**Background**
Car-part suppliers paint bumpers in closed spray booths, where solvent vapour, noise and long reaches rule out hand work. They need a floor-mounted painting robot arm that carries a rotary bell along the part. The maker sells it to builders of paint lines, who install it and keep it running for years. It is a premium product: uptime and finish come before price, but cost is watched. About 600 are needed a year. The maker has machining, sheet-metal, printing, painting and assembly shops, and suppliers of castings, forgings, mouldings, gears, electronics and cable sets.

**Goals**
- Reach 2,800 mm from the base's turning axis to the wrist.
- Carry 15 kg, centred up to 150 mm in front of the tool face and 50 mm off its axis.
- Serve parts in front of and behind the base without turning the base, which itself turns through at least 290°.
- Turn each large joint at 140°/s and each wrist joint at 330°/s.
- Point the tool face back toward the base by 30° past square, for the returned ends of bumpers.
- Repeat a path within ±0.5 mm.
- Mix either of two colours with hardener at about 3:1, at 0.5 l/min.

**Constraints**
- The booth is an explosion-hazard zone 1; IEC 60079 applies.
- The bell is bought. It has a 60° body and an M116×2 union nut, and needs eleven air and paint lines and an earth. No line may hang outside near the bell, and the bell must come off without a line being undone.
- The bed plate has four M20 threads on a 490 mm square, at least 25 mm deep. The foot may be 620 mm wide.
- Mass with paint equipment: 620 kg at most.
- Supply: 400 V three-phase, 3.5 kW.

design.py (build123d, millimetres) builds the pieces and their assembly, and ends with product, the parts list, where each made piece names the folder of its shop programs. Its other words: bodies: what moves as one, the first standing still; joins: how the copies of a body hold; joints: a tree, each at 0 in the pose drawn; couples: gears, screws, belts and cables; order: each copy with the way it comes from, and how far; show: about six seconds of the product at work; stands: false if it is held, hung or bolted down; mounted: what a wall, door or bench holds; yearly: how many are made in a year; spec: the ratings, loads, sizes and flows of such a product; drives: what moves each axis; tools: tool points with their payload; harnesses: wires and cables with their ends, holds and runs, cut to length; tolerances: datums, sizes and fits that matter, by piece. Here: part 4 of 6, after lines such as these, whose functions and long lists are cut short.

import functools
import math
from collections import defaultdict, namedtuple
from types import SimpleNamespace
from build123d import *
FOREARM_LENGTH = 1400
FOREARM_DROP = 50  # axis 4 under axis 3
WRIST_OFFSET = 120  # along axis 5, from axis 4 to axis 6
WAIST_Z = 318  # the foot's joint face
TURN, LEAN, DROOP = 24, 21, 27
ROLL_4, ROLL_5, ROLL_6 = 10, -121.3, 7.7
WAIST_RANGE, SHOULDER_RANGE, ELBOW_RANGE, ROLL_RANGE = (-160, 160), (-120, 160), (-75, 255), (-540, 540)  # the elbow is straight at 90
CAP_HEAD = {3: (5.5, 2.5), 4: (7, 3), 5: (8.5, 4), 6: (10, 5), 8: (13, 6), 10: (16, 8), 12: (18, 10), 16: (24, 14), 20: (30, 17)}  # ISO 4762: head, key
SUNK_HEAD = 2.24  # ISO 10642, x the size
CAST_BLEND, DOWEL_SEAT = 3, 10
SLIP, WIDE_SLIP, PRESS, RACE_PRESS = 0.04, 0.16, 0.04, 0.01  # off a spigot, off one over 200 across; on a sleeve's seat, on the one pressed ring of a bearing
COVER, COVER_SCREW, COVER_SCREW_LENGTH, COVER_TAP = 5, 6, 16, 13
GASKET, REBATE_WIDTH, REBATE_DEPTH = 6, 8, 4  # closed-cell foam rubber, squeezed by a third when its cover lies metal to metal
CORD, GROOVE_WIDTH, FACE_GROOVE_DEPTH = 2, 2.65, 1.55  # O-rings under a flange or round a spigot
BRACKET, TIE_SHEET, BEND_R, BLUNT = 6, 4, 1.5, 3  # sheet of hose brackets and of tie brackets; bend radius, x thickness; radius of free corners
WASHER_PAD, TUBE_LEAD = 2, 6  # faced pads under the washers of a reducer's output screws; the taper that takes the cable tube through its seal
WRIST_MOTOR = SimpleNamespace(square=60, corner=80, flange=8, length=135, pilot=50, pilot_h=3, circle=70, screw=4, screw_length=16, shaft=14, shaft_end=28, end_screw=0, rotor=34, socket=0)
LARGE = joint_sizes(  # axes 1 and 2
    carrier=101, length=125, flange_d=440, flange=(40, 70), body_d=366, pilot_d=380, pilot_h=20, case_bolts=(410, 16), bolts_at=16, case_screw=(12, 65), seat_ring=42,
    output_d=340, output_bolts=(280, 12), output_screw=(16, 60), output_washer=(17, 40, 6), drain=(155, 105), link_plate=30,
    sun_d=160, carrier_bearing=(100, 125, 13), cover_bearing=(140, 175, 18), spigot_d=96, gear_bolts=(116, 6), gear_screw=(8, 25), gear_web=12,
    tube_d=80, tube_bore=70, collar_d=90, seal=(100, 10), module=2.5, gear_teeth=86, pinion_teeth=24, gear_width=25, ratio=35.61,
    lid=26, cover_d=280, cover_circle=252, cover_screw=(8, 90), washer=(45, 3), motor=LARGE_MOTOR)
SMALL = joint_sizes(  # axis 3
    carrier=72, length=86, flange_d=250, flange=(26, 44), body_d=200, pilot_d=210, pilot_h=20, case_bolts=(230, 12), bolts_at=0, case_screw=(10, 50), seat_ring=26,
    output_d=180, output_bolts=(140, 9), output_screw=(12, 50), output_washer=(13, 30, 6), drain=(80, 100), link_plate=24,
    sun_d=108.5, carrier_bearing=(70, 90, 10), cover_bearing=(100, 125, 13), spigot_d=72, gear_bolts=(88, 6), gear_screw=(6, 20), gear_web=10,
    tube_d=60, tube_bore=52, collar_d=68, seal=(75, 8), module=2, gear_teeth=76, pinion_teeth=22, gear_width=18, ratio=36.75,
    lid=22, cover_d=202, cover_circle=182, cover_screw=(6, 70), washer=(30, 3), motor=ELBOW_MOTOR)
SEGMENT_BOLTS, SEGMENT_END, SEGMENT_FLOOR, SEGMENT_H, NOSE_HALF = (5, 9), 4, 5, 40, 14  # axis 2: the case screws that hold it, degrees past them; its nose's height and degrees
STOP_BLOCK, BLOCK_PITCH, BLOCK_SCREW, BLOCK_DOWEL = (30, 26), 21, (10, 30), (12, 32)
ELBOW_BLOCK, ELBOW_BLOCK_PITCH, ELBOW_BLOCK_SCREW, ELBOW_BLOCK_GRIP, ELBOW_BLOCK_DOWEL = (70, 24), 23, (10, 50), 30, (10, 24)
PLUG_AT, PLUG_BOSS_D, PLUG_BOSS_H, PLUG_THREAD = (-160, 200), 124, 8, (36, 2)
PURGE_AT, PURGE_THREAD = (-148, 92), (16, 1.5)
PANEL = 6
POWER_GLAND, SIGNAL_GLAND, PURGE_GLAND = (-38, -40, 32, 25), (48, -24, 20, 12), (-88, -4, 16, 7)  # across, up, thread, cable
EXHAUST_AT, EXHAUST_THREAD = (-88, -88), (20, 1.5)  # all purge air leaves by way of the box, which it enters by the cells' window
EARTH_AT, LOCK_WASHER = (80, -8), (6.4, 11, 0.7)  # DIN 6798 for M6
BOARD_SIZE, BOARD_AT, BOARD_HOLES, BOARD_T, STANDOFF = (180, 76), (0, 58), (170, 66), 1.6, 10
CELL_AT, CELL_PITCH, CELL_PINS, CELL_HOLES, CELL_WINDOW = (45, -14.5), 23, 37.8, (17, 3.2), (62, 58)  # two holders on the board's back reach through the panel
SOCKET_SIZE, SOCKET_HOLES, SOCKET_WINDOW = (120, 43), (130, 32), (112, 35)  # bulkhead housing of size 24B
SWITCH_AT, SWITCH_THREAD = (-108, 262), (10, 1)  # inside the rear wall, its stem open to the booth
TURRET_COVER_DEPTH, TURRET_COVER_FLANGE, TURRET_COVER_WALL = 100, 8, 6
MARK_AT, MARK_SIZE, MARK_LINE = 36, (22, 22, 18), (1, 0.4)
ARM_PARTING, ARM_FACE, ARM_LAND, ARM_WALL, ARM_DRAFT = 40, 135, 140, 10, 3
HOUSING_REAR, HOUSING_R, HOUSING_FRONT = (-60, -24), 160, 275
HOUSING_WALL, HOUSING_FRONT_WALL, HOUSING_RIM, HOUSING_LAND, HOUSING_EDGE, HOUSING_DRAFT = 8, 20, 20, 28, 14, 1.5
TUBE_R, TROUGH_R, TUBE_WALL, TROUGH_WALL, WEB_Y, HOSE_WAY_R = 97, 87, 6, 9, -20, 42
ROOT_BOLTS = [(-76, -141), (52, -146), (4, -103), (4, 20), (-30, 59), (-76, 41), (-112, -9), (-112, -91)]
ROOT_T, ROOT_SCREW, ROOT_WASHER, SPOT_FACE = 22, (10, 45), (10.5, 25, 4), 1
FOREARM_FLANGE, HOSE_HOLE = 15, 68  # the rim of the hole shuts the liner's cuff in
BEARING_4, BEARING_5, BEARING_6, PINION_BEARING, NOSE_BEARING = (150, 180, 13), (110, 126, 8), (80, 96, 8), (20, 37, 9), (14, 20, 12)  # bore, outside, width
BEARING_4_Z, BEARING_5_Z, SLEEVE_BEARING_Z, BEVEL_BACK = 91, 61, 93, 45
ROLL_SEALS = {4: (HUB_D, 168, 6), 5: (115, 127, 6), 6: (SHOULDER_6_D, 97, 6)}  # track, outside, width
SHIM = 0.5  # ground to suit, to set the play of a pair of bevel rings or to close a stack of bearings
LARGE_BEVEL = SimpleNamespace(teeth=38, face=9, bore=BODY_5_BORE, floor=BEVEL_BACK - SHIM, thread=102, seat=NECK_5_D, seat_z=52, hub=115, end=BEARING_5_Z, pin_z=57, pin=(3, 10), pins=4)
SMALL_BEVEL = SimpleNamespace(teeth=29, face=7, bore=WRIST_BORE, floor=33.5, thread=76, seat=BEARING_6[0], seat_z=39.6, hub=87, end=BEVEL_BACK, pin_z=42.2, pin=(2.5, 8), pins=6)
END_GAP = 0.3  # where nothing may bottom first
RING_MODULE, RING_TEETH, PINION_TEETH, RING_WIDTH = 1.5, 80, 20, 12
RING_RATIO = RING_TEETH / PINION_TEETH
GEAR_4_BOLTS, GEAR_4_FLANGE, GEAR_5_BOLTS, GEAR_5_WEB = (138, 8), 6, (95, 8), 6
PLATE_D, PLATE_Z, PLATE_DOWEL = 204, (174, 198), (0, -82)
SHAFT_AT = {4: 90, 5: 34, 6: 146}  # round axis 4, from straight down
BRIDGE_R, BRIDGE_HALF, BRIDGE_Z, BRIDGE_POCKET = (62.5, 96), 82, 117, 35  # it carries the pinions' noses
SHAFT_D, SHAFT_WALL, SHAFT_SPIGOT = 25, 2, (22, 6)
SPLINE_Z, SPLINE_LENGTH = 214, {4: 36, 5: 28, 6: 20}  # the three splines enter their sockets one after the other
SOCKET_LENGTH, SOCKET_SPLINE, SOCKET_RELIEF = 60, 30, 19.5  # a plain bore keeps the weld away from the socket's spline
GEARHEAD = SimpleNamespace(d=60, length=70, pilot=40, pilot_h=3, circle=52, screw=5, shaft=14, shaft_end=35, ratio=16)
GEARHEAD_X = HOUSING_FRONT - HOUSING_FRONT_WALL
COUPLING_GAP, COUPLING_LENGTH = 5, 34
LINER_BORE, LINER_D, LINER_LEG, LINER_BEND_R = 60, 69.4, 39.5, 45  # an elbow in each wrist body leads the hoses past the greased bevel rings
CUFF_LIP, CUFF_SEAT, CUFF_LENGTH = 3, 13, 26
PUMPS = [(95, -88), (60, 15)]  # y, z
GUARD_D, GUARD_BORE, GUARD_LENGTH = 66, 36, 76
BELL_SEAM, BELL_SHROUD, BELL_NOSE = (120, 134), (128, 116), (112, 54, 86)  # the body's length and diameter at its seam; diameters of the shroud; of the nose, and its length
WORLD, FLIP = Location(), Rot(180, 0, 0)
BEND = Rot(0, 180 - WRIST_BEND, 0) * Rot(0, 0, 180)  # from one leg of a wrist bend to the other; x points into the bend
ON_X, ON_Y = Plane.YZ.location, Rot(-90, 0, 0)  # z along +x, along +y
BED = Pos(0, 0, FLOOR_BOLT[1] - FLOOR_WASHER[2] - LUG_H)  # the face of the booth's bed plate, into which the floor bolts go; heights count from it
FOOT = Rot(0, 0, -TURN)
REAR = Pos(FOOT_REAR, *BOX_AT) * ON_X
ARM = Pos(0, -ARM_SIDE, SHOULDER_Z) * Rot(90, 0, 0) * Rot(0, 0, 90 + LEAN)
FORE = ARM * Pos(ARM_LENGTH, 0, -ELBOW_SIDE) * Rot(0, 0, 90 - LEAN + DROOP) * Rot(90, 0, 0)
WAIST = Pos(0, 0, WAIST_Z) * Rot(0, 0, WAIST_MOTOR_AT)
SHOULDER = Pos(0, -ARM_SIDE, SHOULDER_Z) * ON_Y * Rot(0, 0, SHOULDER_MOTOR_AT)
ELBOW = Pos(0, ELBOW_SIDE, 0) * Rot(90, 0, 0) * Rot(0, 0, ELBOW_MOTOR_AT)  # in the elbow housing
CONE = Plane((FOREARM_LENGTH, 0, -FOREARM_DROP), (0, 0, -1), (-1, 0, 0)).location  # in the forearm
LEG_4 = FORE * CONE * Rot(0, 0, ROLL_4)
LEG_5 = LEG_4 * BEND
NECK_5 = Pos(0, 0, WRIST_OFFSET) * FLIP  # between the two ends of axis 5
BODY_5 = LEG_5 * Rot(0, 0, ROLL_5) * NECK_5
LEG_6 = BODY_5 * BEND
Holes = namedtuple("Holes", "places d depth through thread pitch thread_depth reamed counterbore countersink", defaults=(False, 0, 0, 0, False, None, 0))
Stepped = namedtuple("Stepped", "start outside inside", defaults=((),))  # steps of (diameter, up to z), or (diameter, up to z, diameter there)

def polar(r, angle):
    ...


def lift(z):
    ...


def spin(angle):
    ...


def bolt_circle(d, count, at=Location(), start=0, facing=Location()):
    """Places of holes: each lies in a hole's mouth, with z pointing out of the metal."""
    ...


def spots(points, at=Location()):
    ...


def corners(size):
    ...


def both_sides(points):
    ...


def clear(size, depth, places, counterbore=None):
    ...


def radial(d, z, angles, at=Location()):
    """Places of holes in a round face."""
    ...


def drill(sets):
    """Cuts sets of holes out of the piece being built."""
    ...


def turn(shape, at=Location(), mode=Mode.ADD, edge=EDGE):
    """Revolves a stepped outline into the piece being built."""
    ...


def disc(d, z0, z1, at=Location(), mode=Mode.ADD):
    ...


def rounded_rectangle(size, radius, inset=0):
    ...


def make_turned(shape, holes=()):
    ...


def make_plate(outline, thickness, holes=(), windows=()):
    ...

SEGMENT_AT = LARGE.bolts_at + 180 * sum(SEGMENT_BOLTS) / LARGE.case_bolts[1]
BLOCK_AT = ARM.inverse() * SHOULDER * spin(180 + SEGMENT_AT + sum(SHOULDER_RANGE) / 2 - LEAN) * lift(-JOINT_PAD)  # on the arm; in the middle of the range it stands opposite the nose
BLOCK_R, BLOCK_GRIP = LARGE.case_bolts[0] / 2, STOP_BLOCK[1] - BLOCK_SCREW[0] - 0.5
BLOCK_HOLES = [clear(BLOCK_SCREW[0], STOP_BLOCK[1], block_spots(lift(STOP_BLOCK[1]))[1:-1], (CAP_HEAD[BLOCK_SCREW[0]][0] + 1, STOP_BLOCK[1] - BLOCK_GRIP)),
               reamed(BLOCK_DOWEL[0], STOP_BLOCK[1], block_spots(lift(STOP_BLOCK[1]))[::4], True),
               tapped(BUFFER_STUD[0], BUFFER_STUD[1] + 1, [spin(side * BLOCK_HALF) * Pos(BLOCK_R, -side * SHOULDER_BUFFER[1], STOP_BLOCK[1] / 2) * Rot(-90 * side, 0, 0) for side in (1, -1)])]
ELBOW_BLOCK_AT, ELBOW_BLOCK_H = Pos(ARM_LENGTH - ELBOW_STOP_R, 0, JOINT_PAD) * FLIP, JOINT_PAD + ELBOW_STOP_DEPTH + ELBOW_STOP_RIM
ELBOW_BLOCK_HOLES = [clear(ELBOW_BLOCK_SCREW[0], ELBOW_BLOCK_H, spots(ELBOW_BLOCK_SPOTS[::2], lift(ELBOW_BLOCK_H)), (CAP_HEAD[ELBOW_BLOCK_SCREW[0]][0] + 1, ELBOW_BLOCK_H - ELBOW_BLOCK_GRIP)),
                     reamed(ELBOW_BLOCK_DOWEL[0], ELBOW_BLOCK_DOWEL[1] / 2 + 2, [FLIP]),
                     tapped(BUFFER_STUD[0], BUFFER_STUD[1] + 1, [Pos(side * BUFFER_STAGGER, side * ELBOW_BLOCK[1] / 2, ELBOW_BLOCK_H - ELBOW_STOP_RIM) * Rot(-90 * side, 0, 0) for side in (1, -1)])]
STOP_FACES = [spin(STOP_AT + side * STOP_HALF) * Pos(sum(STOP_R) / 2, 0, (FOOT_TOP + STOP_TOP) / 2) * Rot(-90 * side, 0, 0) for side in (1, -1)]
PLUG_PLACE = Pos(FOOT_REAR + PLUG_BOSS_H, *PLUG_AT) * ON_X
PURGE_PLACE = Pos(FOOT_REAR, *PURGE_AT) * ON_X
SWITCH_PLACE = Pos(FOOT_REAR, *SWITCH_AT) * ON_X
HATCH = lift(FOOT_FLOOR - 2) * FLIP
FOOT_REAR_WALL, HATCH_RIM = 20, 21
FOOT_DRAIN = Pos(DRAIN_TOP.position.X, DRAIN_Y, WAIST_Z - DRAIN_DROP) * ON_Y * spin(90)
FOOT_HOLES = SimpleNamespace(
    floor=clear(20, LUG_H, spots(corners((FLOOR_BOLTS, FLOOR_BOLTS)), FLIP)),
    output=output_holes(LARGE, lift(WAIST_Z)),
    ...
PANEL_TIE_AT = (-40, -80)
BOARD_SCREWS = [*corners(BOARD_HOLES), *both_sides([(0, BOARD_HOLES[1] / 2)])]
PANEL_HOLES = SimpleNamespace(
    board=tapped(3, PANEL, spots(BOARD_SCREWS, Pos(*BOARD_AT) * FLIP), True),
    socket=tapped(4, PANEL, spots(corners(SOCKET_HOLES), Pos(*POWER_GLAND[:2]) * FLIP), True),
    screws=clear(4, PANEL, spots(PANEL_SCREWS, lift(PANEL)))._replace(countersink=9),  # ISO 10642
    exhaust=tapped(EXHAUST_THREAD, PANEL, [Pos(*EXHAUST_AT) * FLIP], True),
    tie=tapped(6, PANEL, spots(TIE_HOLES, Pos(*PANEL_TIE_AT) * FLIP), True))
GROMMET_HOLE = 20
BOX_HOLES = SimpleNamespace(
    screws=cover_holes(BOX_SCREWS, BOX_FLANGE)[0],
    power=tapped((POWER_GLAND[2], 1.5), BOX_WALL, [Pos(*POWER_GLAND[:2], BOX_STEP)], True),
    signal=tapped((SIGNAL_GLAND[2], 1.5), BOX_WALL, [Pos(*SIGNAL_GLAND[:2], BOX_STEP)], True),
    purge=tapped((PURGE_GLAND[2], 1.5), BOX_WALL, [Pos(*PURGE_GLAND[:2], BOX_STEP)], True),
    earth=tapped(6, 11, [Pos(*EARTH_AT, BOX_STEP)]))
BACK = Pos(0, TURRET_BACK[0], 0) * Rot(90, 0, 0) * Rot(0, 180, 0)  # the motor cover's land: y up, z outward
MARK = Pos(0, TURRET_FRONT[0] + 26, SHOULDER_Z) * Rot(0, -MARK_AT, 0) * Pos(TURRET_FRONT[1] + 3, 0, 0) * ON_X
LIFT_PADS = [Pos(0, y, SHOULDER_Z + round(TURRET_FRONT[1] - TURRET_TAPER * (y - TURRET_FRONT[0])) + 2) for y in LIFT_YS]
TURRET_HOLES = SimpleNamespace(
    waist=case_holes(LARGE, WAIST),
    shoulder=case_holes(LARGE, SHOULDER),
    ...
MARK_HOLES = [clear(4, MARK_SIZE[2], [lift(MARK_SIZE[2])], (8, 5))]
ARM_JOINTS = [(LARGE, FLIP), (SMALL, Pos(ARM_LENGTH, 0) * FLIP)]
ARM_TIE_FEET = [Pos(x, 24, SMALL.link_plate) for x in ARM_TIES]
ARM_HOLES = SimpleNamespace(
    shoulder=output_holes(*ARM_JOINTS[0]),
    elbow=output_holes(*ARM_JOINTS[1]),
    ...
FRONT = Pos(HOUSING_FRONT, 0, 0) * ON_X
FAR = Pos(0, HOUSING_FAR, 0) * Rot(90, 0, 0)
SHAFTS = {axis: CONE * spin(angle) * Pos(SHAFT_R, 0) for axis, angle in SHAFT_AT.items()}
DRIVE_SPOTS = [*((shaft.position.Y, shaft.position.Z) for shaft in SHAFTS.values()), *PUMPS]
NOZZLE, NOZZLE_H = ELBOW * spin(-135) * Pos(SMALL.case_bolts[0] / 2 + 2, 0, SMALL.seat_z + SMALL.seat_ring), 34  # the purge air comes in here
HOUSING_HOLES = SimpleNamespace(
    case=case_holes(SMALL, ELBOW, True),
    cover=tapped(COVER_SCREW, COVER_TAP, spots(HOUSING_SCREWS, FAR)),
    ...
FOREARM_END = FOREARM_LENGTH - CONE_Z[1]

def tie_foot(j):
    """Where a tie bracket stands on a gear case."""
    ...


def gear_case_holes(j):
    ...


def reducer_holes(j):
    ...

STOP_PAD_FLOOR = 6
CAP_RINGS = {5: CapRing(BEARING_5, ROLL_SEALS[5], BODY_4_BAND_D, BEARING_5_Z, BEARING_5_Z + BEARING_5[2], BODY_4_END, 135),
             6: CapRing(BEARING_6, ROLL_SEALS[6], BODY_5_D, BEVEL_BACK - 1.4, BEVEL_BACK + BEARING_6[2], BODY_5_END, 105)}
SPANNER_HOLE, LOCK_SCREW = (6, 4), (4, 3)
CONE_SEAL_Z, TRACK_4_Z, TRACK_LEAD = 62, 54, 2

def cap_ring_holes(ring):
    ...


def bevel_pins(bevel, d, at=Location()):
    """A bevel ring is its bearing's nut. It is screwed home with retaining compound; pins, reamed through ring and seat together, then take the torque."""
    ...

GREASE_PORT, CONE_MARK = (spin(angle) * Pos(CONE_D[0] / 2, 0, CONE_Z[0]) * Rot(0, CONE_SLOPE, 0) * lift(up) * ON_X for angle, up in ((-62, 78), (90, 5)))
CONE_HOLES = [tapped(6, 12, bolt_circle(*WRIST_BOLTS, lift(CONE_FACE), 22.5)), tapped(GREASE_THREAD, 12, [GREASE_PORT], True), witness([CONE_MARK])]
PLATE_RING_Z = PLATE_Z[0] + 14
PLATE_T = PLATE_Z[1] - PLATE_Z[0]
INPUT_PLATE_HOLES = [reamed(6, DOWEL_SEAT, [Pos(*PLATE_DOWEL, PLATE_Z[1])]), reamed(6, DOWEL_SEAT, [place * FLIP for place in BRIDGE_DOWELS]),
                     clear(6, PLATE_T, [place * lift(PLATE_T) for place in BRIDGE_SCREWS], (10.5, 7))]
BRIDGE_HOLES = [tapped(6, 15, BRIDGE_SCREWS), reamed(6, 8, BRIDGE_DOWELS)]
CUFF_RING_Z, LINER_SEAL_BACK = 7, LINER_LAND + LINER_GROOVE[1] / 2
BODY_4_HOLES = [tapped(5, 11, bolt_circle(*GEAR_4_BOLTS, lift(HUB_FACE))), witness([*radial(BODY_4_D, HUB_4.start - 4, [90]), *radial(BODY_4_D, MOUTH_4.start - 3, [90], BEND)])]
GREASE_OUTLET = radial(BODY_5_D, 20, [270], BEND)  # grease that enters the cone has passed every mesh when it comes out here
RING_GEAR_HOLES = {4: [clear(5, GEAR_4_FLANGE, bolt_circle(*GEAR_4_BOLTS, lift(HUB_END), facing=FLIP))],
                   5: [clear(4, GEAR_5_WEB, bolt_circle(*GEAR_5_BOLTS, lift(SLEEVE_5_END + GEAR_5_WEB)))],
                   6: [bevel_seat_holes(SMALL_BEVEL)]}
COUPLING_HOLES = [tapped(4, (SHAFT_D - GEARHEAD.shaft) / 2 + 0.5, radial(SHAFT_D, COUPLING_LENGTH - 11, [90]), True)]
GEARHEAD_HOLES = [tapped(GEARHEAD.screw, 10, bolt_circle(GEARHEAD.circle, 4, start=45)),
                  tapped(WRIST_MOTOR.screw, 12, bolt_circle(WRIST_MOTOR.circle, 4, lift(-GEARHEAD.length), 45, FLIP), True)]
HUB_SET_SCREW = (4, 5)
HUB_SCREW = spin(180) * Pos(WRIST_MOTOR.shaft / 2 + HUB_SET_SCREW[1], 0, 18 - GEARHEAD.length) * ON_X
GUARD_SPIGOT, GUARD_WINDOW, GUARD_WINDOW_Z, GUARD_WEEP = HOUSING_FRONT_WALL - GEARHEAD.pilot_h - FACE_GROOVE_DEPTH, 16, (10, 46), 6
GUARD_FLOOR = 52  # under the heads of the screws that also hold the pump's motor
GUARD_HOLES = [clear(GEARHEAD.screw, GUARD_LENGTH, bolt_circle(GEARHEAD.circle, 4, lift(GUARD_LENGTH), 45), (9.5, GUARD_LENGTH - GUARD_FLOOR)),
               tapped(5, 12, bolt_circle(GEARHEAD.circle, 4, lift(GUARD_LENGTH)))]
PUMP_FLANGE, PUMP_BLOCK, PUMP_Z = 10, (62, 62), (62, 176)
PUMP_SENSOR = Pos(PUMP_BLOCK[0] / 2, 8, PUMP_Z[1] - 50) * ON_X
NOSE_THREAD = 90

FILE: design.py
def make_bell_nose():
    base, mouth, end = BELL_NOSE[0] / 2, BELL_NOSE[1] / 2, BELL_NOSE[2]
    with BuildPart() as nose:
        with BuildSketch(Plane.XZ):
            with BuildLine():
                Polyline((mouth, end - 6), (mouth - 6, end - 6), (mouth - 4, end), (8, end - 14), (0, end - 14), (0, -12), (NOSE_THREAD / 2, -12), (NOSE_THREAD / 2, 0), (base, 0))
                RadiusArc((base, 0), (mouth, end - 6), -130)
            make_face()
        revolve()
    return nose.part


# ---------------------------------------------------------------- Connector box fittings and standard parts


def hexagon(across, z0, z1, mode=Mode.ADD):
    face = Face(Wire.make_polygon([(*polar(across / math.sqrt(3), 60 * k), z0) for k in range(6)]))
    extrude(face, z1 - z0, dir=(0, 0, 1), mode=mode)


def make_gland(thread, cable):
    with BuildPart() as gland:
        turn(Stepped(-8, [(thread, 0), (thread + 2, thread + 10), (thread + 2, 2 * thread + 10, cable + 5)]))
        hexagon(thread + 8, 0, 7)
        hexagon(thread + 8, 14, thread + 4)
        disc(cable, -8, 3 * thread, mode=Mode.SUBTRACT)
    return gland.part


def make_grommet():
    return make_turned(Stepped(-2, [(GROMMET_HOLE + 5, 0), (GROMMET_HOLE, PANEL), (GROMMET_HOLE + 2, PANEL + 2)], [(14, PANEL + 2)]))


RELIEF_INSIDE, RELIEF_D, NIPPLE_H = 60, 32, 24
FLOW_SOCKET = Pos(RELIEF_D / 2 - 2, 0, 12 - RELIEF_INSIDE) * ON_X


def make_relief_plug():
    with BuildPart() as plug:
        turn(Stepped(-RELIEF_INSIDE, [(RELIEF_D, -20), (PLUG_THREAD[0], 0), (88, 10)]), edge=1.5)
        extrude(rounded_rectangle((40, 40), 4).moved(lift(10) * spin(20)), 20)
        disc(12, 0, 3, FLOW_SOCKET, Mode.SUBTRACT)
        drill([Holes(radial(88, 5, range(210, 331, 30)), 6, 24)])
    return plug.part


def make_exhaust_fitting():
    with BuildPart() as fitting:
        turn(Stepped(-PANEL, [(EXHAUST_THREAD[0], 0), (21, NIPPLE_H)]))
        hexagon(24, 0, 7)
        disc(13, -PANEL, NIPPLE_H - 2, mode=Mode.SUBTRACT)
    return fitting.part


PURGE_INSIDE = FOOT_REAR_WALL + 12


def make_purge_fitting():
    with BuildPart() as fitting:
        turn(Stepped(-PURGE_INSIDE, [(13, -14), (PURGE_THREAD[0], 0), (18, 22), (24, 46)]))
        hexagon(27, 0, 14)
        disc(4, -PURGE_INSIDE, 46, mode=Mode.SUBTRACT)
    return fitting.part


def make_purge_nozzle():
    with BuildPart() as nozzle:
        turn(Stepped(-8, [(8, 0), (13, NOZZLE_H)]))
        hexagon(14, 0, 8)
    return nozzle.part


SWITCH_LENGTH, SOCKET_HEIGHT, SOCKET_BACK, SOCKET_FLANGE = 44, 29, 10, 4


def make_pressure_switch():
    with BuildPart() as switch:
        turn(Stepped(-8, [(SWITCH_THREAD[0], 0), (16, 8), (36, SWITCH_LENGTH)]))
        hexagon(19, 0, 8)
    return switch.part


def make_power_socket():
    with BuildPart() as socket:
        extrude(rounded_rectangle(SOCKET_SIZE, 3), SOCKET_HEIGHT)
        extrude(rounded_rectangle(SOCKET_WINDOW, 3, 0.5), -SOCKET_BACK)
        extrude(rounded_rectangle((SOCKET_HOLES[0] + 10, SOCKET_SIZE[1]), 4), SOCKET_FLANGE)
        drill([clear(4, SOCKET_FLANGE, spots(corners(SOCKET_HOLES), lift(SOCKET_FLANGE)))])
    return socket.part


CELLS = [(CELL_AT[0], CELL_AT[1] + side * CELL_PITCH / 2) for side in (1, -1)]


def make_encoder_board():
    holder = Holes([place for at in spots(CELLS, lift(BOARD_T)) for place in bolt_circle(CELL_HOLES[0], 2, at)], CELL_HOLES[1], BOARD_T, True)
    return make_plate(rounded_rectangle(BOARD_SIZE, 0), BOARD_T, [Holes(spots(BOARD_SCREWS, lift(BOARD_T)), 3.2, BOARD_T, True), holder])


def make_spacer():
    with BuildPart() as spacer:
        hexagon(5.5, 0, STANDOFF)
        disc(3, -PANEL, 0)
        disc(3, STANDOFF - 7, STANDOFF, mode=Mode.SUBTRACT)
    return spacer.part


def make_screw(size, length):
    head, key = CAP_HEAD[size]
    with BuildPart() as screw:
        turn(Stepped(-length, [(size, 0)]), edge=size / 16)
        disc(size, -1, 0)
        disc(head, 0, size)
        chamfer(screw.edges().sort_by(Axis.Z)[-1], size / 12)
        hexagon(key, 0.45 * size, size, Mode.SUBTRACT)
    return screw.part


def make_countersunk_screw(size, length):
    head = SUNK_HEAD * size
    with BuildPart() as screw:
        turn(Stepped(-length, [(size, (size - head) / 2), (size, 0, head)]), edge=0)
        hexagon(0.625 * size, -size / 2, 0, Mode.SUBTRACT)
    return screw.part


def make_set_screw(size, length):
    with BuildPart() as screw:
        turn(Stepped(-length, [(size, 0)]))
        hexagon(size / 2, -length / 2, 0, Mode.SUBTRACT)
    return screw.part


def make_circlip(bore, outside, thickness):
    with BuildPart() as clip:
        with BuildSketch():
            Circle(outside / 2)
            with Locations(*both_sides([polar(outside / 2 - 0.5, math.degrees(6.4 / (outside - 1)))])):
                Circle(2)
                Circle(1, mode=Mode.SUBTRACT)
            Circle(bore / 2, mode=Mode.SUBTRACT)
            Rectangle(outside, 2, align=(Align.MIN, Align.CENTER), mode=Mode.SUBTRACT)
        extrude(amount=thickness)
    return clip.part


def make_diamond_pin(d, length):
    """Round where it is pressed in; the rest locates along y only."""
    with BuildPart() as pin:
        turn(Stepped(0, [(d + PRESS / 2, DOWEL_SEAT), (d - SLIP / 2, length)]), edge=d / 12)
        with BuildSketch(Plane.XY.offset(DOWEL_SEAT)):
            Circle(d)
            Polygon((0.36 * d, 0), (0, 0.7 * d), (-0.36 * d, 0), (0, -0.7 * d), align=None, mode=Mode.SUBTRACT)
        extrude(amount=length, mode=Mode.SUBTRACT)
    return pin.part


def make_pin(d, length):
    with BuildPart() as pin:
        turn(Stepped(0, [(d, length)]), edge=d / 12)
    return pin.part


# ---------------------------------------------------------------- Putting it together

PLACES, BODIES, JOINS, JOINTS, COUPLES, DRIVES, ORDER = defaultdict(list), {"foot": []}, [], [], [], [], []


def point(place):
    return [round(v, 3) for v in place.position]


def site(place):
    return point(BED * place)


def way(place, direction=(0, 0, 1)):
    return [round(v, 6) for v in (place * Pos(*direction)).position - place.position]


def copy_of(piece, body, place):
    PLACES[piece].append(place)
    name = f"{piece}-{len(PLACES[piece])}"
    BODIES.setdefault(body, []).append(name)
    return name


def put(steps, names, frame=None, *moves):
    """One step of the order. The moves lead outward from the place, in that frame; a number is a move along its z."""
    path = [way(frame, move if isinstance(move, tuple) else (0, 0, move)) for move in moves]
    length = math.hypot(*path[0]) if path else 0
    steps.append({"put": names, **({"path": path} if len(path) > 1 else {"from": [v / length for v in path[0]], "travel": round(length, 1)} if path else {})})


def fit(steps, piece, body, places, *moves, pressed_in=None):
    """Puts in copies of one piece, all along the same way, and gives the last one's name."""
    places = places if isinstance(places, list) else [places]
    names = [copy_of(piece, body, place) for place in places]
    put(steps, names, places[0], *moves)
    JOINS.extend([name, pressed_in, "press"] for name in names if pressed_in)
    return names[-1]


def fit_group(steps, name, group, frame, *moves):
    steps.append({"group": name, "steps": group})
    put(steps, ["@" + name], frame, *moves)


def screw_in(steps, size, length, body, places, grip=0, paths=None):
    """Screws of class 12.9 in tapped holes, through pieces that are grip thick; thread lock also seals the holes that go through. paths: for screws that lie deep, the whole way of each."""
    screw = f"Screw M{size}x{length}, thread lock"
    if paths:
        return [put(steps, [copy_of(screw, body, place * lift(grip))], WORLD, *map(tuple, path)) for place, path in zip(places, paths)]
    return fit(steps, screw, body, [place * lift(grip) for place in places], length + 2)


def out_of_turret(places, axis):
    """Screws on axis 1 rise and leave by the back; those on axis 2 go straight out."""
    if axis == "waist":
        return [[(0, 0, 115), *[(0, 196 - y, 0)] * (y > 50), (-80 - x, 0, 0), (0, 400, 0)] for x, y, _ in map(point, places)]
    return [[(0, 400, 0)] for p in places] if axis == "shoulder" else None


def outward(places, back, centre):
    """Screws on a circle back out and leave along their radii."""
    return [[way(p, (0, 0, back)), way(centre, tuple(v * 8 for v in (centre.inverse() * p).position)[:2])] for p in places]


def dowel_in(steps, d, length, body, holes, frame, host, through=0):
    fit(steps, f"Pin {d}x{length}", body, [frame * place * lift(-holes.depth) for place in holes.places], length + through, pressed_in=host)


def diamond_in(steps, d, length, body, place, locator, host):
    """A pin that only clocks a piece about its other locator."""
    x, y, _ = (place.inverse() * locator).position
    fit(steps, f"Diamond pin {d}x{length}", body, place * spin(math.degrees(math.atan2(y, x))) * lift(-DOWEL_SEAT), length, pressed_in=host)


def fit_bearing(steps, name, place, travel, inner, outer, seats=()):
    """seats: what the inner and the outer ring are pressed into, where shoulders don't hold them both ways."""
    rings = [copy_of(f"{name} inner ring", inner, place), copy_of(f"{name} outer ring", outer, place)]
    put(steps, rings, place, travel)
    JOINS.extend([ring, seat, "press"] for ring, seat in zip(rings, seats) if seat)


def fit_cover(name, body, place, holes, frame, thickness=COVER):
    fit(ORDER, f"{name} gasket", body, place * lift(-REBATE_DEPTH), 60)
    fit(ORDER, f"{name} cover", body, place, 120)
    screw_in(ORDER, COVER_SCREW, COVER_SCREW_LENGTH, body, moved(holes, frame), thickness)


def fit_earth_screw(steps, body, place, screw="Earth screw"):
    fit(steps, "Earth lock washer", body, place, 10)
    return fit(steps, screw, body, place * lift(LOCK_WASHER[2]), 18)


def moved(holes, frame):
    return [frame * place for place in holes.places]


def hinge(name, on, moves, place, limits=None, now=0):
    JOINTS.append({"name": name, "type": "hinge", "on": on, "moves": moves, "at": site(place), "axis": way(place), **({"range": [v - now for v in limits]} if limits else {})})


def couple(follows, drive, ratio, follower, driver, **more):
    COUPLES.append({"follows": follows, "drive": drive, "ratio": ratio, "between": [follower, driver], **more})


def meshed(angle, teeth, mate_teeth):
    """How a gear stands to the line of centres when its mate stands at angle."""
    return (180 - angle * teeth) / mate_teeth


def build_reducer(steps, axis, size, j, at, housing, link, carrier_at, stops):
    """Reducer with cable tube, sun sleeve, cover and centre gear, bolted into its housing."""
    holes, group, sun, turning = reducer_holes(j), [], [], f"{axis} input"
    case, carrier = copy_of(f"{size} reducer case", housing, at), copy_of(f"{size} reducer carrier", link, carrier_at)
    put(group, [case, carrier])
    fit(group, f"{size} cable tube", link, carrier_at, -j.motor_z, pressed_in=carrier)
    dowel_in(group, 10, 24, link, holes.dowel, carrier_at, carrier)
    sleeve = fit(sun, f"{size} reducer input", turning, at)
    for bearing, z, travel, outer in ((j.carrier_bearing, j.sun_z[0] - j.carrier_bearing[2], -20, link), (j.cover_bearing, j.sun_z[1], 50, housing)):
        fit_bearing(sun, f"Ball bearing {bearing[0]}", at * lift(z), travel, turning, outer, (sleeve,))
    fit_group(group, f"{axis} sun", sun, at, j.motor_z)
    fit(group, f"{size} reducer seal", housing, at * lift(j.flange[1] + FACE_GROOVE_DEPTH / 2), j.motor_z)
    fit(group, f"{size} reducer cover", housing, at, j.motor_z)
    fit(group, f"{size} centre gear", turning, at * lift(j.gear_z), 70)
    screw_in(group, *j.gear_screw, turning, moved(holes.gear, at), j.gear_web)
    fit_group(steps, f"{axis} reducer", group, at, -j.motor_z - 20)
    heads = moved(holes.flange, at)
    under = heads[SEGMENT_BOLTS[0]:SEGMENT_BOLTS[1] + 1] if stops else []
    screw_in(steps, *j.case_screw, housing, [head for head in heads if head not in under])
    if stops:
        fit(steps, f"{size} stop segment", housing, at * spin(SEGMENT_AT) * lift(j.flange[0]) * FLIP, 50)
        screw_in(steps, j.case_screw[0], j.case_screw[1] + SEGMENT_FLOOR, housing, under, SEGMENT_FLOOR)
    hinge(turning, housing, turning, at * lift(j.length))
    couple(turning, axis, j.ratio if axis == "shoulder" else -j.ratio, sleeve, carrier, unit=True)


def bolt_link(size, j, link, at):
    """A link on its reducer's output, with liquid gasket between them."""
    places = moved(reducer_holes(j).output, at)
    fit(ORDER, f"{size} output washer", link, [place * lift(j.link_plate + WASHER_PAD) for place in places], j.output_screw[1] + 2)
    screw_in(ORDER, *j.output_screw, link, places, j.output_grip)
    guide = fit(ORDER, f"{size} cable guide", link, at, -45)
    JOINS.append([guide, guide.replace("guide", "tube"), "snap"])


def build_gear_case(steps, axis, size, j, at, housing, frame, *path):
    holes, group = gear_case_holes(j), []
    case = fit(group, f"{size} gear case", housing, at)
    fit(group, f"{size} shaft seal", housing, at * lift(j.seal_z), 30, pressed_in=case)
    fit(group, f"{size} case seal", housing, at * lift(j.length + FACE_GROOVE_DEPTH / 2), -10)
    fit(group, f"{size} motor seal", housing, at * Pos(j.centres, 0, j.motor_z - FACE_GROOVE_DEPTH / 2), 10)
    fit(group, "Grease plug", housing, moved(holes.grease, at), 12)
    fit(group, "Tie bracket", housing, at * tie_foot(j), 20)
    screw_in(group, 6, 12, housing, moved(holes.tie, at), TIE_SHEET)
    fit_group(steps, f"{axis} gear case", group, frame, *path)
    screw_in(steps, *j.cover_screw, housing, moved(holes.case, at), 0, out_of_turret(moved(holes.case, at), axis))


def build_motor(steps, axis, size, number, j, at, housing, frame, *path):
    m, holes, group, rotor = j.motor, gear_case_holes(j), [], f"{axis} rotor"
    face = at * Pos(j.centres, 0, j.motor_z)
    shaft = face * spin(180 + meshed(0, j.gear_teeth, j.pinion_teeth))
    motor = [copy_of(f"{size} motor stator", housing, face * spin(SOCKETS_AT[axis]) * FLIP), copy_of(f"{size} motor rotor", rotor, shaft * FLIP)]
    put(group, motor)
    tip = shaft * lift(-m.pilot_h - j.pinion_length)
    pinion = fit(group, f"{size} motor pinion", rotor, tip, -60)
    fit(group, f"{size} end washer", rotor, tip * FLIP, 20)
    screw_in(group, m.end_screw, 20, rotor, [tip * FLIP], j.washer[1])
    fit_group(steps, f"{axis} motor", group, frame, *path)
    hinge(rotor, housing, rotor, face)
    couple(rotor, f"{axis} input", -j.gear_teeth / j.pinion_teeth, pinion, f"{size} centre gear-{number}")
    DRIVES.append({"joint": axis, "by": motor, **RATINGS[axis], "brake": True})
    return screw_in(steps, m.screw, m.screw_length, housing, moved(holes.motor, at), m.flange, out_of_turret(moved(holes.motor, at), axis))


SOCKETS_AT = {"waist": -90, "shoulder": 0, "elbow": -90}
# The controller caps the waist's peak, which bends the lower arm sideways
RATINGS = {"waist": dict(rated=3130, peak=5200, speed=160), "shoulder": dict(rated=3130, peak=7800, speed=160), "elbow": dict(rated=980, peak=2450, speed=160),
           4: dict(rated=105, peak=170, speed=375), 5: dict(rated=100, peak=165, speed=430), 6: dict(rated=95, peak=160, speed=545)}

# Foot and turret, on a trestle until the hatch is closed
fit(ORDER, "Foot", "foot", FOOT)
turret = []
fit(turret, "Turret", "turret", WORLD)
build_reducer(turret, "waist", "Large", LARGE, WAIST, "turret", "foot", FOOT * lift(WAIST_Z), False)
build_reducer(turret, "shoulder", "Large", LARGE, SHOULDER, "turret", "lower arm", ARM * ARM_JOINTS[0][1], True)
for stop in STOP_FACES:
    fit(ORDER, "Stop pad", "foot", FOOT * stop, 30)
    screw_in(ORDER, 8, 20, "foot", [FOOT * stop], STOP_PAD_FLOOR)
fit_group(ORDER, "turret", turret, WORLD, 80)
bolt_link("Large", LARGE, "foot", FOOT * lift(WAIST_Z))
fit(ORDER, "Grease plug", "foot", FOOT * FOOT_DRAIN * lift(-3), 15)
build_gear_case(ORDER, "waist", "Large", LARGE, WAIST, "turret", WORLD, (0, 0, 76), (-36, 0, 0), (0, 420, 0))
build_gear_case(ORDER, "shoulder", "Large", LARGE, SHOULDER, "turret", WORLD, (0, 76, 0), (26, 0, 16), (0, 340, 0))
build_motor(ORDER, "waist", "Large", 1, LARGE, WAIST, "turret", WORLD, (0, 0, 74), (-102, 60, 0), (0, 260, 0))
build_motor(ORDER, "shoulder", "Large", 2, LARGE, SHOULDER, "turret", WORLD, (0, 400, 0))
fit(ORDER, "Lifting thread plug", "turret", LIFT_PADS, 20)
hinge("waist", "foot", "turret", lift(WAIST_Z), WAIST_RANGE, TURN)

# Lower arm
arm = []
fit(arm, "Lower arm", "lower arm", ARM)
fit(arm, "Large stop block", "lower arm", ARM * BLOCK_AT, 40)
screw_in(arm, *BLOCK_SCREW, "lower arm", moved(ARM_HOLES.stop, ARM), BLOCK_GRIP)
dowel_in(arm, *BLOCK_DOWEL, "lower arm", ARM_HOLES.stop_dowels, ARM, "Lower arm-1", STOP_BLOCK[1])  # the holes are reamed through block and arm once the screws are tight
dowel_in(arm, *ELBOW_BLOCK_DOWEL, "lower arm", ARM_HOLES.elbow_stop_dowel, ARM, "Lower arm-1")
fit(arm, "Small stop block", "lower arm", ARM * ELBOW_BLOCK_AT, 40)
screw_in(arm, *ELBOW_BLOCK_SCREW, "lower arm", moved(ARM_HOLES.elbow_stop, ARM), ELBOW_BLOCK_GRIP)
for size, seats in (("Large", moved(BLOCK_HOLES[2], BLOCK_AT)), ("Small", moved(ELBOW_BLOCK_HOLES[2], ELBOW_BLOCK_AT))):
    for seat in seats:
        fit(arm, f"{size} stop buffer", "lower arm", ARM * seat, 12)
fit(arm, "Grease plug", "lower arm", [*moved(ARM_HOLES.shoulder_drain, ARM), *moved(ARM_HOLES.elbow_drain, ARM)], 12)
ARM_EARTH = ARM * ARM_HOLES.earth.places[0]
ARM_EARTH_SCREW = fit_earth_screw(arm, "lower arm", ARM_EARTH)
fit_group(ORDER, "lower arm", arm, ARM, 80)
bolt_link("Large", LARGE, "lower arm", ARM * ARM_JOINTS[0][1])
hinge("shoulder", "turret", "lower arm", ARM, SHOULDER_RANGE, LEAN)

# Elbow housing with the motors of pumps and wrist
elbow = []
fit(elbow, "Elbow housing", "forearm", FORE)
fit(elbow, "Gauge port screw", "forearm", moved(HOUSING_HOLES.gauge, FORE), 15)
round_dowel, diamond_dowel = moved(HOUSING_HOLES.dowels, FORE)
fit(elbow, "Pin 8x20", "forearm", round_dowel * lift(-HOUSING_HOLES.dowels.depth), 20, pressed_in="Elbow housing-1")
diamond_in(elbow, 8, 20, "forearm", diamond_dowel, round_dowel, "Elbow housing-1")
for number, (name, spot) in enumerate(zip(("Paint pump", "Hardener pump"), PUMPS), 1):
    shaft, seat = f"pump {number}", FORE * FRONT * Pos(*spot)
    face, pump = seat * lift(-HOUSING_FRONT_WALL), seat * lift(GUARD_LENGTH)
    motor = [copy_of("Pump motor", "forearm", face), copy_of("Pump motor shaft", shaft, face)]
    put(elbow, motor, face, -5, (-10, 0, 0), -37, (-280, 0, 0))
    fit(elbow, "Pump coupling", shaft, face * lift(COUPLING_GAP), 40)
    fit(elbow, "Guard seal", "forearm", seat * lift(-GUARD_SPIGOT - FACE_GROOVE_DEPTH / 2), 100)
    fit(elbow, "Coupling guard", "forearm", seat, 100)
    screw_in(elbow, GEARHEAD.screw, 80, "forearm", moved(GEARHEAD_HOLES[0], face), HOUSING_FRONT_WALL + GUARD_FLOOR)
    put(elbow, [copy_of(name, "forearm", pump), copy_of(f"{name} shaft", shaft, pump)], pump, 280)
    screws = moved(GUARD_HOLES[1], seat)
    screw_in(elbow, 5, 20, "forearm", screws, PUMP_FLANGE, outward(screws, 28, seat))
    fit(elbow, "Bypass valve", "forearm", pump * PUMP_SENSOR, 15)
    hinge(shaft, "forearm", shaft, face)
    DRIVES.append({"joint": shaft, "by": motor, "rated": 11, "peak": 30, "speed": 900})
build_reducer(elbow, "elbow", "Small", SMALL, FORE * ELBOW, "forearm", "lower arm", ARM * ARM_JOINTS[1][1], False)
fit(elbow, "Purge nozzle", "forearm", FORE * NOZZLE, 90, (-50, 0, 0), 200)
build_gear_case(elbow, "elbow", "Small", SMALL, FORE * ELBOW, "forearm", FORE, (0, -62, 0), (0, 0, -14), (0, -220, 0))

IDLER_TURN = meshed(ROLL_6, SMALL_BEVEL.teeth, SMALL_BEVEL.teeth)
SLEEVE_TURN = {4: 0, 5: meshed(ROLL_5, LARGE_BEVEL.teeth, LARGE_BEVEL.teeth), 6: meshed(ROLL_5 - IDLER_TURN, SMALL_BEVEL.teeth, SMALL_BEVEL.teeth)}
PINIONS = {k: FORE * SHAFTS[k] * spin(180 + meshed(ROLL_4 + SLEEVE_TURN[k] - SHAFT_AT[k], RING_TEETH, PINION_TEETH)) for k in SHAFTS}
OUTPUTS = {k: PINIONS[k] * lift(FOREARM_LENGTH - GEARHEAD_X) * FLIP for k in SHAFTS}
for k, spot in sorted(zip(SHAFTS, DRIVE_SPOTS), reverse=True):
    shaft, rotor, group = f"shaft {k}", f"rotor {k}", []
    face = FORE * FRONT * Pos(*spot, -HOUSING_FRONT_WALL)
    back = face * lift(-GEARHEAD.length)
    gearhead = [copy_of("Gearhead case", "forearm", face), copy_of("Gearhead input", rotor, face), copy_of("Gearhead output", shaft, OUTPUTS[k])]
    motor = [copy_of("Wrist motor stator", "forearm", back), copy_of("Wrist motor rotor", rotor, back)]
    put(group, gearhead)
    put(group, motor, face, -40)
    fit(group, "Hub set screw", rotor, face * HUB_SCREW, 26)
    screw_in(group, WRIST_MOTOR.screw, WRIST_MOTOR.screw_length, "forearm", moved(GEARHEAD_HOLES[1], face), WRIST_MOTOR.flange)
    fit_group(elbow, f"roll {k} drive", group, face, -42, (-140, 0, 0))
    screw_in(elbow, GEARHEAD.screw, 20, "forearm", moved(GEARHEAD_HOLES[0], face), HOUSING_FRONT_WALL - HOUSING_HOLES.gearheads.counterbore[1])
    # Shaft 6 turns with the sum of the three rolls, which is the twist of the bell's lines; the controller keeps it within the range of one roll
    hinge(shaft, "forearm", shaft, PINIONS[k] * lift(PLATE_Z[1]), [v * RING_RATIO for v in ROLL_RANGE if k == 6], ROLL_6 * RING_RATIO)
    hinge(rotor, "forearm", rotor, back * FLIP)
    couple(rotor, shaft, GEARHEAD.ratio, *gearhead[1:], unit=True)
    # The motor of roll 6 turns with rolls 4 and 5, of which "with" names the nearer
    DRIVES.append({"joint": f"roll {k}", "by": motor, **RATINGS[k], "brake": True, **({"with": f"roll {k - 1}"} if k > 4 else {})})
fit_group(ORDER, "elbow", elbow, ARM, -80)
bolt_link("Small", SMALL, "lower arm", ARM * ARM_JOINTS[1][1])
fit(ORDER, "Arm tie bracket", "lower arm", [ARM * foot for foot in ARM_TIE_FEET], 130)
screw_in(ORDER, 6, 12, "lower arm", moved(ARM_HOLES.ties, ARM), TIE_SHEET)
hinge("elbow", "lower arm", "forearm", FORE * ELBOW, ELBOW_RANGE, LEAN - DROOP)

# The three drive shafts go on one by one, in the open; the forearm then slides over them
for k, at in PINIONS.items():
    shaft, group, coupling_at = f"shaft {k}", [], OUTPUTS[k] * lift(COUPLING_GAP)
    tube = fit(group, "Drive shaft", shaft, at * lift(SPLINE_Z + SOCKET_LENGTH))
    JOINS.extend([fit(group, piece, shaft, place, -20), tube, "weld"] for piece, place in (("Spline socket", at * lift(SPLINE_Z)), ("Shaft coupling", coupling_at)))
    fit_group(ORDER, f"drive shaft {k}", group, coupling_at, 40)
    fit(ORDER, "Hub set screw", shaft, coupling_at * COUPLING_HOLES[0].places[0] * lift(HUB_SET_SCREW[1] - (SHAFT_D - GEARHEAD.shaft) / 2), 8)
fit(ORDER, "Forearm", "forearm", FORE, (FOREARM_END - HOUSING_FRONT, 0, 0))
ROOT_WAYS = [[way(FORE, (70, 0, 0)), way(FORE, (0, 0, 300) if math.hypot(y, z + FOREARM_DROP) < TROUGH_R else (0, 2 * y, 2 * (z + FOREARM_DROP)))] for y, z in ROOT_BOLTS]
for place, path in zip(moved(HOUSING_HOLES.root, FORE), ROOT_WAYS):
    put(ORDER, [copy_of("Root washer", "forearm", place * lift(ROOT_T - SPOT_FACE))], WORLD, *map(tuple, path))
screw_in(ORDER, *ROOT_SCREW, "forearm", moved(HOUSING_HOLES.root, FORE), ROOT_T - SPOT_FACE + ROOT_WASHER[2], ROOT_WAYS)


def fit_bevel(steps, size, bevel, body, place, host):
    ring = fit(steps, f"{size} bevel ring", body, place, -30)
    JOINS.append([ring, host, "glue"])
    d, length = bevel.pin
    for tip in bevel_pins(bevel, (bevel.hub + bevel.bore) / 2 - length, place):
        fit(steps, f"Pin {d}x{length}", body, tip, length + 4, pressed_in=host)
    return ring


def fit_cap_ring(steps, k, body, leg):
    """With its seal it waits on the track until the bearing is on."""
    group = []
    ring = fit(group, f"Roll {k} clamp ring", body, leg)
    fit(group, f"Roll {k} seal", body, leg * lift(CAP_RINGS[k].end - ROLL_SEALS[k][2]), 10, pressed_in=ring)
    fit_group(steps, f"roll {k} clamp ring", group, leg, -50)


def lock_cap_ring(steps, k, body, leg):
    ring = CAP_RINGS[k]
    for place in moved(cap_ring_holes(ring)[1], leg):
        fit(steps, "Ring lock screw", body, place * lift(LOCK_SCREW[1] - (ring.d - ring.thread) / 2), 6)


def fit_shimmed_bearing(steps, leg, inner, outer, sleeve):
    """What one shim gains the other loses, which moves the sleeve along its axis."""
    fit(steps, "Roll 6 shim", outer, leg * lift(BEVEL_BACK + BEARING_6[2]), -30)
    fit_bearing(steps, "Roller bearing 80", leg * lift(BEVEL_BACK), -30, inner, outer, (sleeve,))
    fit(steps, "Roll 6 wide shim", outer, leg * lift(BEVEL_BACK - SHIM), -30)


def fit_liner(steps, body, place, *moves):
    """It goes in by the body's mouth, with a seal on each leg."""
    group = []
    fit(group, "Wrist liner", body, place)
    for leg in (WORLD, BEND):
        fit(group, "Liner seal", body, place * leg * lift(LINER_LEG - LINER_SEAL_BACK), 10)
    fit_group(steps, f"liner of {body}", group, place, *moves, tuple(way(BEND, (0, 0, WRIST_OFFSET))))


# Wrist, built on the bench from the flange inward
flange, idler, body_5, cartridge, plate, wrist = [], [], [], [], [], []
FLANGE_AT, IDLER_AT = LEG_6 * spin(ROLL_6), LEG_5 * spin(ROLL_5 - IDLER_TURN)
SLEEVE_AT, CONE_AT = {k: LEG_4 * spin(angle) for k, angle in SLEEVE_TURN.items()}, FORE * CONE
fit(flange, "Tool flange", "flange", FLANGE_AT)
fit_cap_ring(flange, 6, "wrist 5", LEG_6)
fit_bearing(flange, "Roller bearing 80", LEG_6 * lift(BEVEL_BACK), -30, "flange", "wrist 5", ("Tool flange-1",))

flange_bevel = fit_bevel(flange, "Small", SMALL_BEVEL, "flange", FLANGE_AT, "Tool flange-1")

fit(idler, "Idler sleeve", "idler", IDLER_AT)
idler_out = fit_bevel(idler, "Small", SMALL_BEVEL, "idler", IDLER_AT * NECK_5, "Idler sleeve-1")
fit_shimmed_bearing(idler, LEG_5, "idler", "wrist 5", "Idler sleeve-1")
idler_in = fit_bevel(idler, "Small", SMALL_BEVEL, "idler", IDLER_AT, "Idler sleeve-1")

fit(body_5, "Second wrist body", "wrist 5", BODY_5)
fit(body_5, "Grease plug", "wrist 5", BODY_5 * GREASE_OUTLET[0], 12)
fit(body_5, "Roll 5 seal track", "wrist 5", BODY_5 * NECK_5, -40, pressed_in="Second wrist body-1")
fit_cap_ring(body_5, 5, "wrist 4", LEG_5)
fit_bearing(body_5, "Roller bearing 110", LEG_5 * lift(BEARING_5_Z), -40, "wrist 5", "wrist 4", ("Second wrist body-1",))
fit_liner(body_5, "wrist 5", BODY_5, -11)
fit_group(body_5, "idler", idler, LEG_5, -70)
body_bevel = fit_bevel(body_5, "Large", LARGE_BEVEL, "wrist 5", BODY_5 * NECK_5, "Second wrist body-1")
fit(body_5, "Roll 6 shim", "wrist 5", LEG_6 * lift(BEVEL_BACK - SHIM), 20)
fit_group(body_5, "tool flange", flange, LEG_6, 60)
lock_cap_ring(body_5, 6, "wrist 5", LEG_6)

fit(cartridge, "Roll 5 sleeve", "sleeve 5", SLEEVE_AT[5])
fit_bearing(cartridge, "Roller bearing 110", LEG_4 * lift(SLEEVE_BEARING_Z), 60, "sleeve 5", "wrist 4", ("Roll 5 sleeve-1",))
fit(cartridge, "Roll 5 shim", "wrist 4", LEG_4 * lift(SLEEVE_BEARING_Z + BEARING_5[2]), 60)
fit(cartridge, "Roll 4 ring gear", "wrist 4", LEG_4, 60)
fit(cartridge, "Roll 5 ring gear", "sleeve 5", SLEEVE_AT[5], 20)
screw_in(cartridge, 4, 16, "sleeve 5", moved(RING_GEAR_HOLES[5][0], SLEEVE_AT[5]))
fit(cartridge, "Roll 6 ring gear", "sleeve 6", SLEEVE_AT[6], 130)
fit_shimmed_bearing(cartridge, LEG_4, "sleeve 6", "sleeve 5", "Roll 6 ring gear-1")
inner_bevel = fit_bevel(cartridge, "Small", SMALL_BEVEL, "sleeve 6", SLEEVE_AT[6], "Roll 6 ring gear-1")
fit(cartridge, "Bearing spacer", "wrist 4", LEG_4, -80)
fit_bearing(cartridge, "Roller bearing 110", LEG_4 * lift(BEARING_5_Z), -50, "sleeve 5", "wrist 4", ("Roll 5 sleeve-1",))
outer_bevel = fit_bevel(cartridge, "Large", LARGE_BEVEL, "sleeve 5", SLEEVE_AT[5], "Roll 5 sleeve-1")

fit(plate, "Wrist input plate", "forearm", CONE_AT)
fit(plate, "Input plate seal", "forearm", CONE_AT * lift(PLATE_RING_Z), 20)
diamond_in(plate, 6, 16, "forearm", *moved(INPUT_PLATE_HOLES[0], CONE_AT), CONE_AT, "Wrist input plate-1")
round_dowel, diamond_dowel = moved(INPUT_PLATE_HOLES[1], CONE_AT)
fit(plate, "Pin 6x16", "forearm", round_dowel * lift(-DOWEL_SEAT), 16, pressed_in="Wrist input plate-1")
diamond_in(plate, 6, 16, "forearm", diamond_dowel, round_dowel, "Wrist input plate-1")
fit_bearing(plate, "Roller bearing 80", CONE_AT * lift(PLATE_Z[0]), -20, "sleeve 6", "forearm", (None, "Wrist input plate-1"))
for k, at in PINIONS.items():
    shaft = f"shaft {k}"
    fit_bearing(plate, "Pinion bearing", at * lift(PLATE_Z[0]), -20, shaft, "forearm")
    fit_bearing(plate, "Pinion bearing", at * lift(PLATE_Z[1] - PINION_BEARING[2]), 20, shaft, "forearm")
    pinion = fit(plate, f"Roll {k} pinion", shaft, at, -90)
    JOINS.append([fit(plate, "Pinion circlip", shaft, at * lift(PLATE_Z[1]), 60), pinion, "snap"])
    # Shaft 5 turns by the sum of roll 4 and sleeve 5, and shaft 6 by sleeve 6 on top of both; a couple takes the last term only
    couple(shaft, "roll 4" if k == 4 else f"sleeve {k}", -RING_RATIO, pinion, f"Roll {k} ring gear-1")
bridge = []
fit(bridge, "Pinion bridge", "forearm", CONE_AT)
fit(bridge, "Pinion nose bearing", "forearm", [at * lift(BRIDGE_Z) for at in PINIONS.values()], -20, pressed_in="Pinion bridge-1")
fit_group(plate, "pinion bridge", bridge, CONE_AT, -70)
screw_in(plate, 6, 30, "forearm", moved(BRIDGE_HOLES[0], CONE_AT), PLATE_T - INPUT_PLATE_HOLES[2].counterbore[1])

body_4 = []
fit(body_4, "First wrist body", "wrist 4", LEG_4)
fit(body_4, "Roll 4 seal track", "wrist 4", LEG_4, 60, pressed_in="First wrist body-1")
fit(wrist, "Wrist cone", "forearm", CONE_AT)
fit(wrist, "Grease plug", "forearm", CONE_AT * GREASE_PORT, 12)
fit(wrist, "Roll 4 seal", "forearm", CONE_AT * lift(CONE_SEAL_Z + ROLL_SEALS[4][2]) * FLIP, -140, pressed_in="Wrist cone-1")
fit_group(wrist, "first wrist body", body_4, LEG_4, -70)
fit_bearing(wrist, "Roller bearing 150", CONE_AT * lift(BEARING_4_Z), 120, "wrist 4", "forearm", ("First wrist body-1",))
fit(wrist, "Roll 4 clamp ring", "forearm", CONE_AT, 110)
fit_group(wrist, "gear cartridge", cartridge, LEG_4, 190)
screw_in(wrist, 5, 16, "wrist 4", moved(BODY_4_HOLES[0], LEG_4), END_GAP + GEAR_4_FLANGE)
fit_liner(wrist, "wrist 4", LEG_4, -18)
fit(wrist, "Roll 5 shim", "wrist 4", LEG_5 * lift(BEARING_5_Z - SHIM), 20)
fit_group(wrist, "second wrist body", body_5, LEG_5, 70)
lock_cap_ring(wrist, 5, "wrist 4", LEG_5)
fit_group(wrist, "input plate", plate, CONE_AT, 90)
cuff, CUFF_AT = [], CONE_AT * lift(PLATE_Z[1]) * FLIP
JOINS.append([fit(cuff, "Liner cuff", "forearm", CUFF_AT), "Wrist input plate-1", "press"])
fit(cuff, "Cuff seal", "forearm", CUFF_AT * lift(CUFF_RING_Z), CUFF_LENGTH)
fit(cuff, "Liner seal", "forearm", CUFF_AT * lift(CUFF_LENGTH - LINER_SEAL_BACK), 10)
fit_group(wrist, "liner cuff", cuff, CUFF_AT, -35)
fit_group(ORDER, "wrist", wrist, CONE_AT, -80)
screw_in(ORDER, 6, 25, "forearm", moved(CONE_HOLES[0], CONE_AT), END_GAP + FOREARM_FLANGE, outward(moved(CONE_HOLES[0], CONE_AT), 30, CONE_AT))
hinge("roll 4", "forearm", "wrist 4", LEG_4 * lift(BEARING_4_Z), ROLL_RANGE, ROLL_4)
hinge("roll 5", "wrist 4", "wrist 5", LEG_5 * lift(BEARING_5_Z), ROLL_RANGE, ROLL_5 + 180)
hinge("roll 6", "wrist 5", "flange", LEG_6 * lift(BEVEL_BACK), ROLL_RANGE, ROLL_6)
hinge("sleeve 5", "wrist 4", "sleeve 5", LEG_4 * lift(BEARING_5_Z), ROLL_RANGE, -ROLL_5 - 180)
hinge("sleeve 6", "sleeve 5", "sleeve 6", LEG_4 * lift(BEVEL_BACK), ROLL_RANGE, -ROLL_6)
hinge("idler", "wrist 5", "idler", LEG_5 * lift(BEVEL_BACK), ROLL_RANGE, ROLL_6)
couple("sleeve 5", "roll 5", -1, outer_bevel, body_bevel)
couple("idler", "roll 6", 1, idler_out, flange_bevel)
couple("sleeve 6", "idler", -1, inner_bevel, idler_in)

# Connector panel and box
panel, PANEL_AT = [], FOOT * REAR
BOX = PANEL_AT * lift(PANEL)
POWER_AT, SIGNAL_AT, BLUE_AT, EARTH = (BOX * holes.places[0] for holes in (BOX_HOLES.power, BOX_HOLES.signal, BOX_HOLES.purge, BOX_HOLES.earth))
BOARD = PANEL_AT * Pos(*BOARD_AT, -STANDOFF) * FLIP
SOCKET, SWITCH = PANEL_AT * Pos(*POWER_GLAND[:2]) * FLIP, FOOT * SWITCH_PLACE * lift(-FOOT_REAR_WALL) * FLIP
PANEL_TIE = PANEL_AT * Pos(*PANEL_TIE_AT) * FLIP
fit(panel, "Connector panel", "foot", PANEL_AT)
fit(panel, "Board spacer", "foot", moved(PANEL_HOLES.board, PANEL_AT), 10)
fit(panel, "Encoder board", "foot", BOARD, 20)
screw_in(panel, 3, 6, "foot", moved(PANEL_HOLES.board, PANEL_AT), STANDOFF + BOARD_T)
fit(panel, "Power socket", "foot", SOCKET, 30)
screw_in(panel, 4, 10, "foot", moved(PANEL_HOLES.socket, PANEL_AT), SOCKET_FLANGE)
fit(panel, "Grommet", "foot", spots([SIGNAL_GLAND[:2], PURGE_GLAND[:2]], PANEL_AT), -12)
fit(panel, "Exhaust fitting", "foot", moved(PANEL_HOLES.exhaust, PANEL_AT), 12)
fit(panel, "Long tie bracket", "foot", PANEL_TIE, 20)
screw_in(panel, 6, 10, "foot", moved(PANEL_HOLES.tie, PANEL_AT), TIE_SHEET)
fit(ORDER, "Relief plug", "foot", FOOT * PLUG_PLACE, RELIEF_INSIDE + 5)
fit(ORDER, "Purge fitting", "foot", FOOT * PURGE_PLACE, 40)
fit(ORDER, "Purge pressure switch", "foot", SWITCH, 15, (120, 80, 0), -200)
fit(ORDER, "Box gasket", "foot", PANEL_AT * lift(-REBATE_DEPTH), 30)
fit_group(ORDER, "connector panel", panel, PANEL_AT, 200)
fit(ORDER, "Panel screw", "foot", moved(PANEL_HOLES.screws, PANEL_AT), 14)
fit(ORDER, "Box gasket", "foot", BOX * lift(REBATE_DEPTH - GASKET), 30)
fit(ORDER, "Connector box", "foot", BOX, 40)
screw_in(ORDER, COVER_SCREW, 25, "foot", moved(BOX_HOLES.screws, BOX))
fit(ORDER, "Power gland", "foot", moved(BOX_HOLES.power, BOX), 15)
fit(ORDER, "Signal gland", "foot", moved(BOX_HOLES.signal, BOX), 15)
fit(ORDER, "Purge gland", "foot", moved(BOX_HOLES.purge, BOX), 15)
EARTH_SCREW = fit_earth_screw(ORDER, "foot", EARTH)

# After the harness: the elbow's motor, which would hide its last tie, and the covers
fit(ORDER, "Zero mark", "turret", MARK, 20)
HARNESS_AFTER = screw_in(ORDER, 4, 20, "turret", [MARK], MARK_SIZE[2] - MARK_HOLES[0].counterbore[1])
ELBOW_PLUGS_AFTER = build_motor(ORDER, "elbow", "Small", 1, SMALL, FORE * ELBOW, "forearm", FORE, (0, -260, 0))
fit_cover("Hatch", "foot", FOOT * HATCH, FOOT_HOLES.hatch, FOOT)
fit_cover("Turret", "turret", BACK, TURRET_HOLES.cover, WORLD, TURRET_COVER_FLANGE)
fit_cover("Shoulder", "lower arm", ARM * lift(ARM_LAND), ARM_HOLES.shoulder_cover, ARM)
fit_cover("Elbow", "lower arm", ARM * lift(ARM_LAND), ARM_HOLES.elbow_cover, ARM)
fit_cover("Housing", "forearm", FORE * FAR, HOUSING_HOLES.cover, FORE)
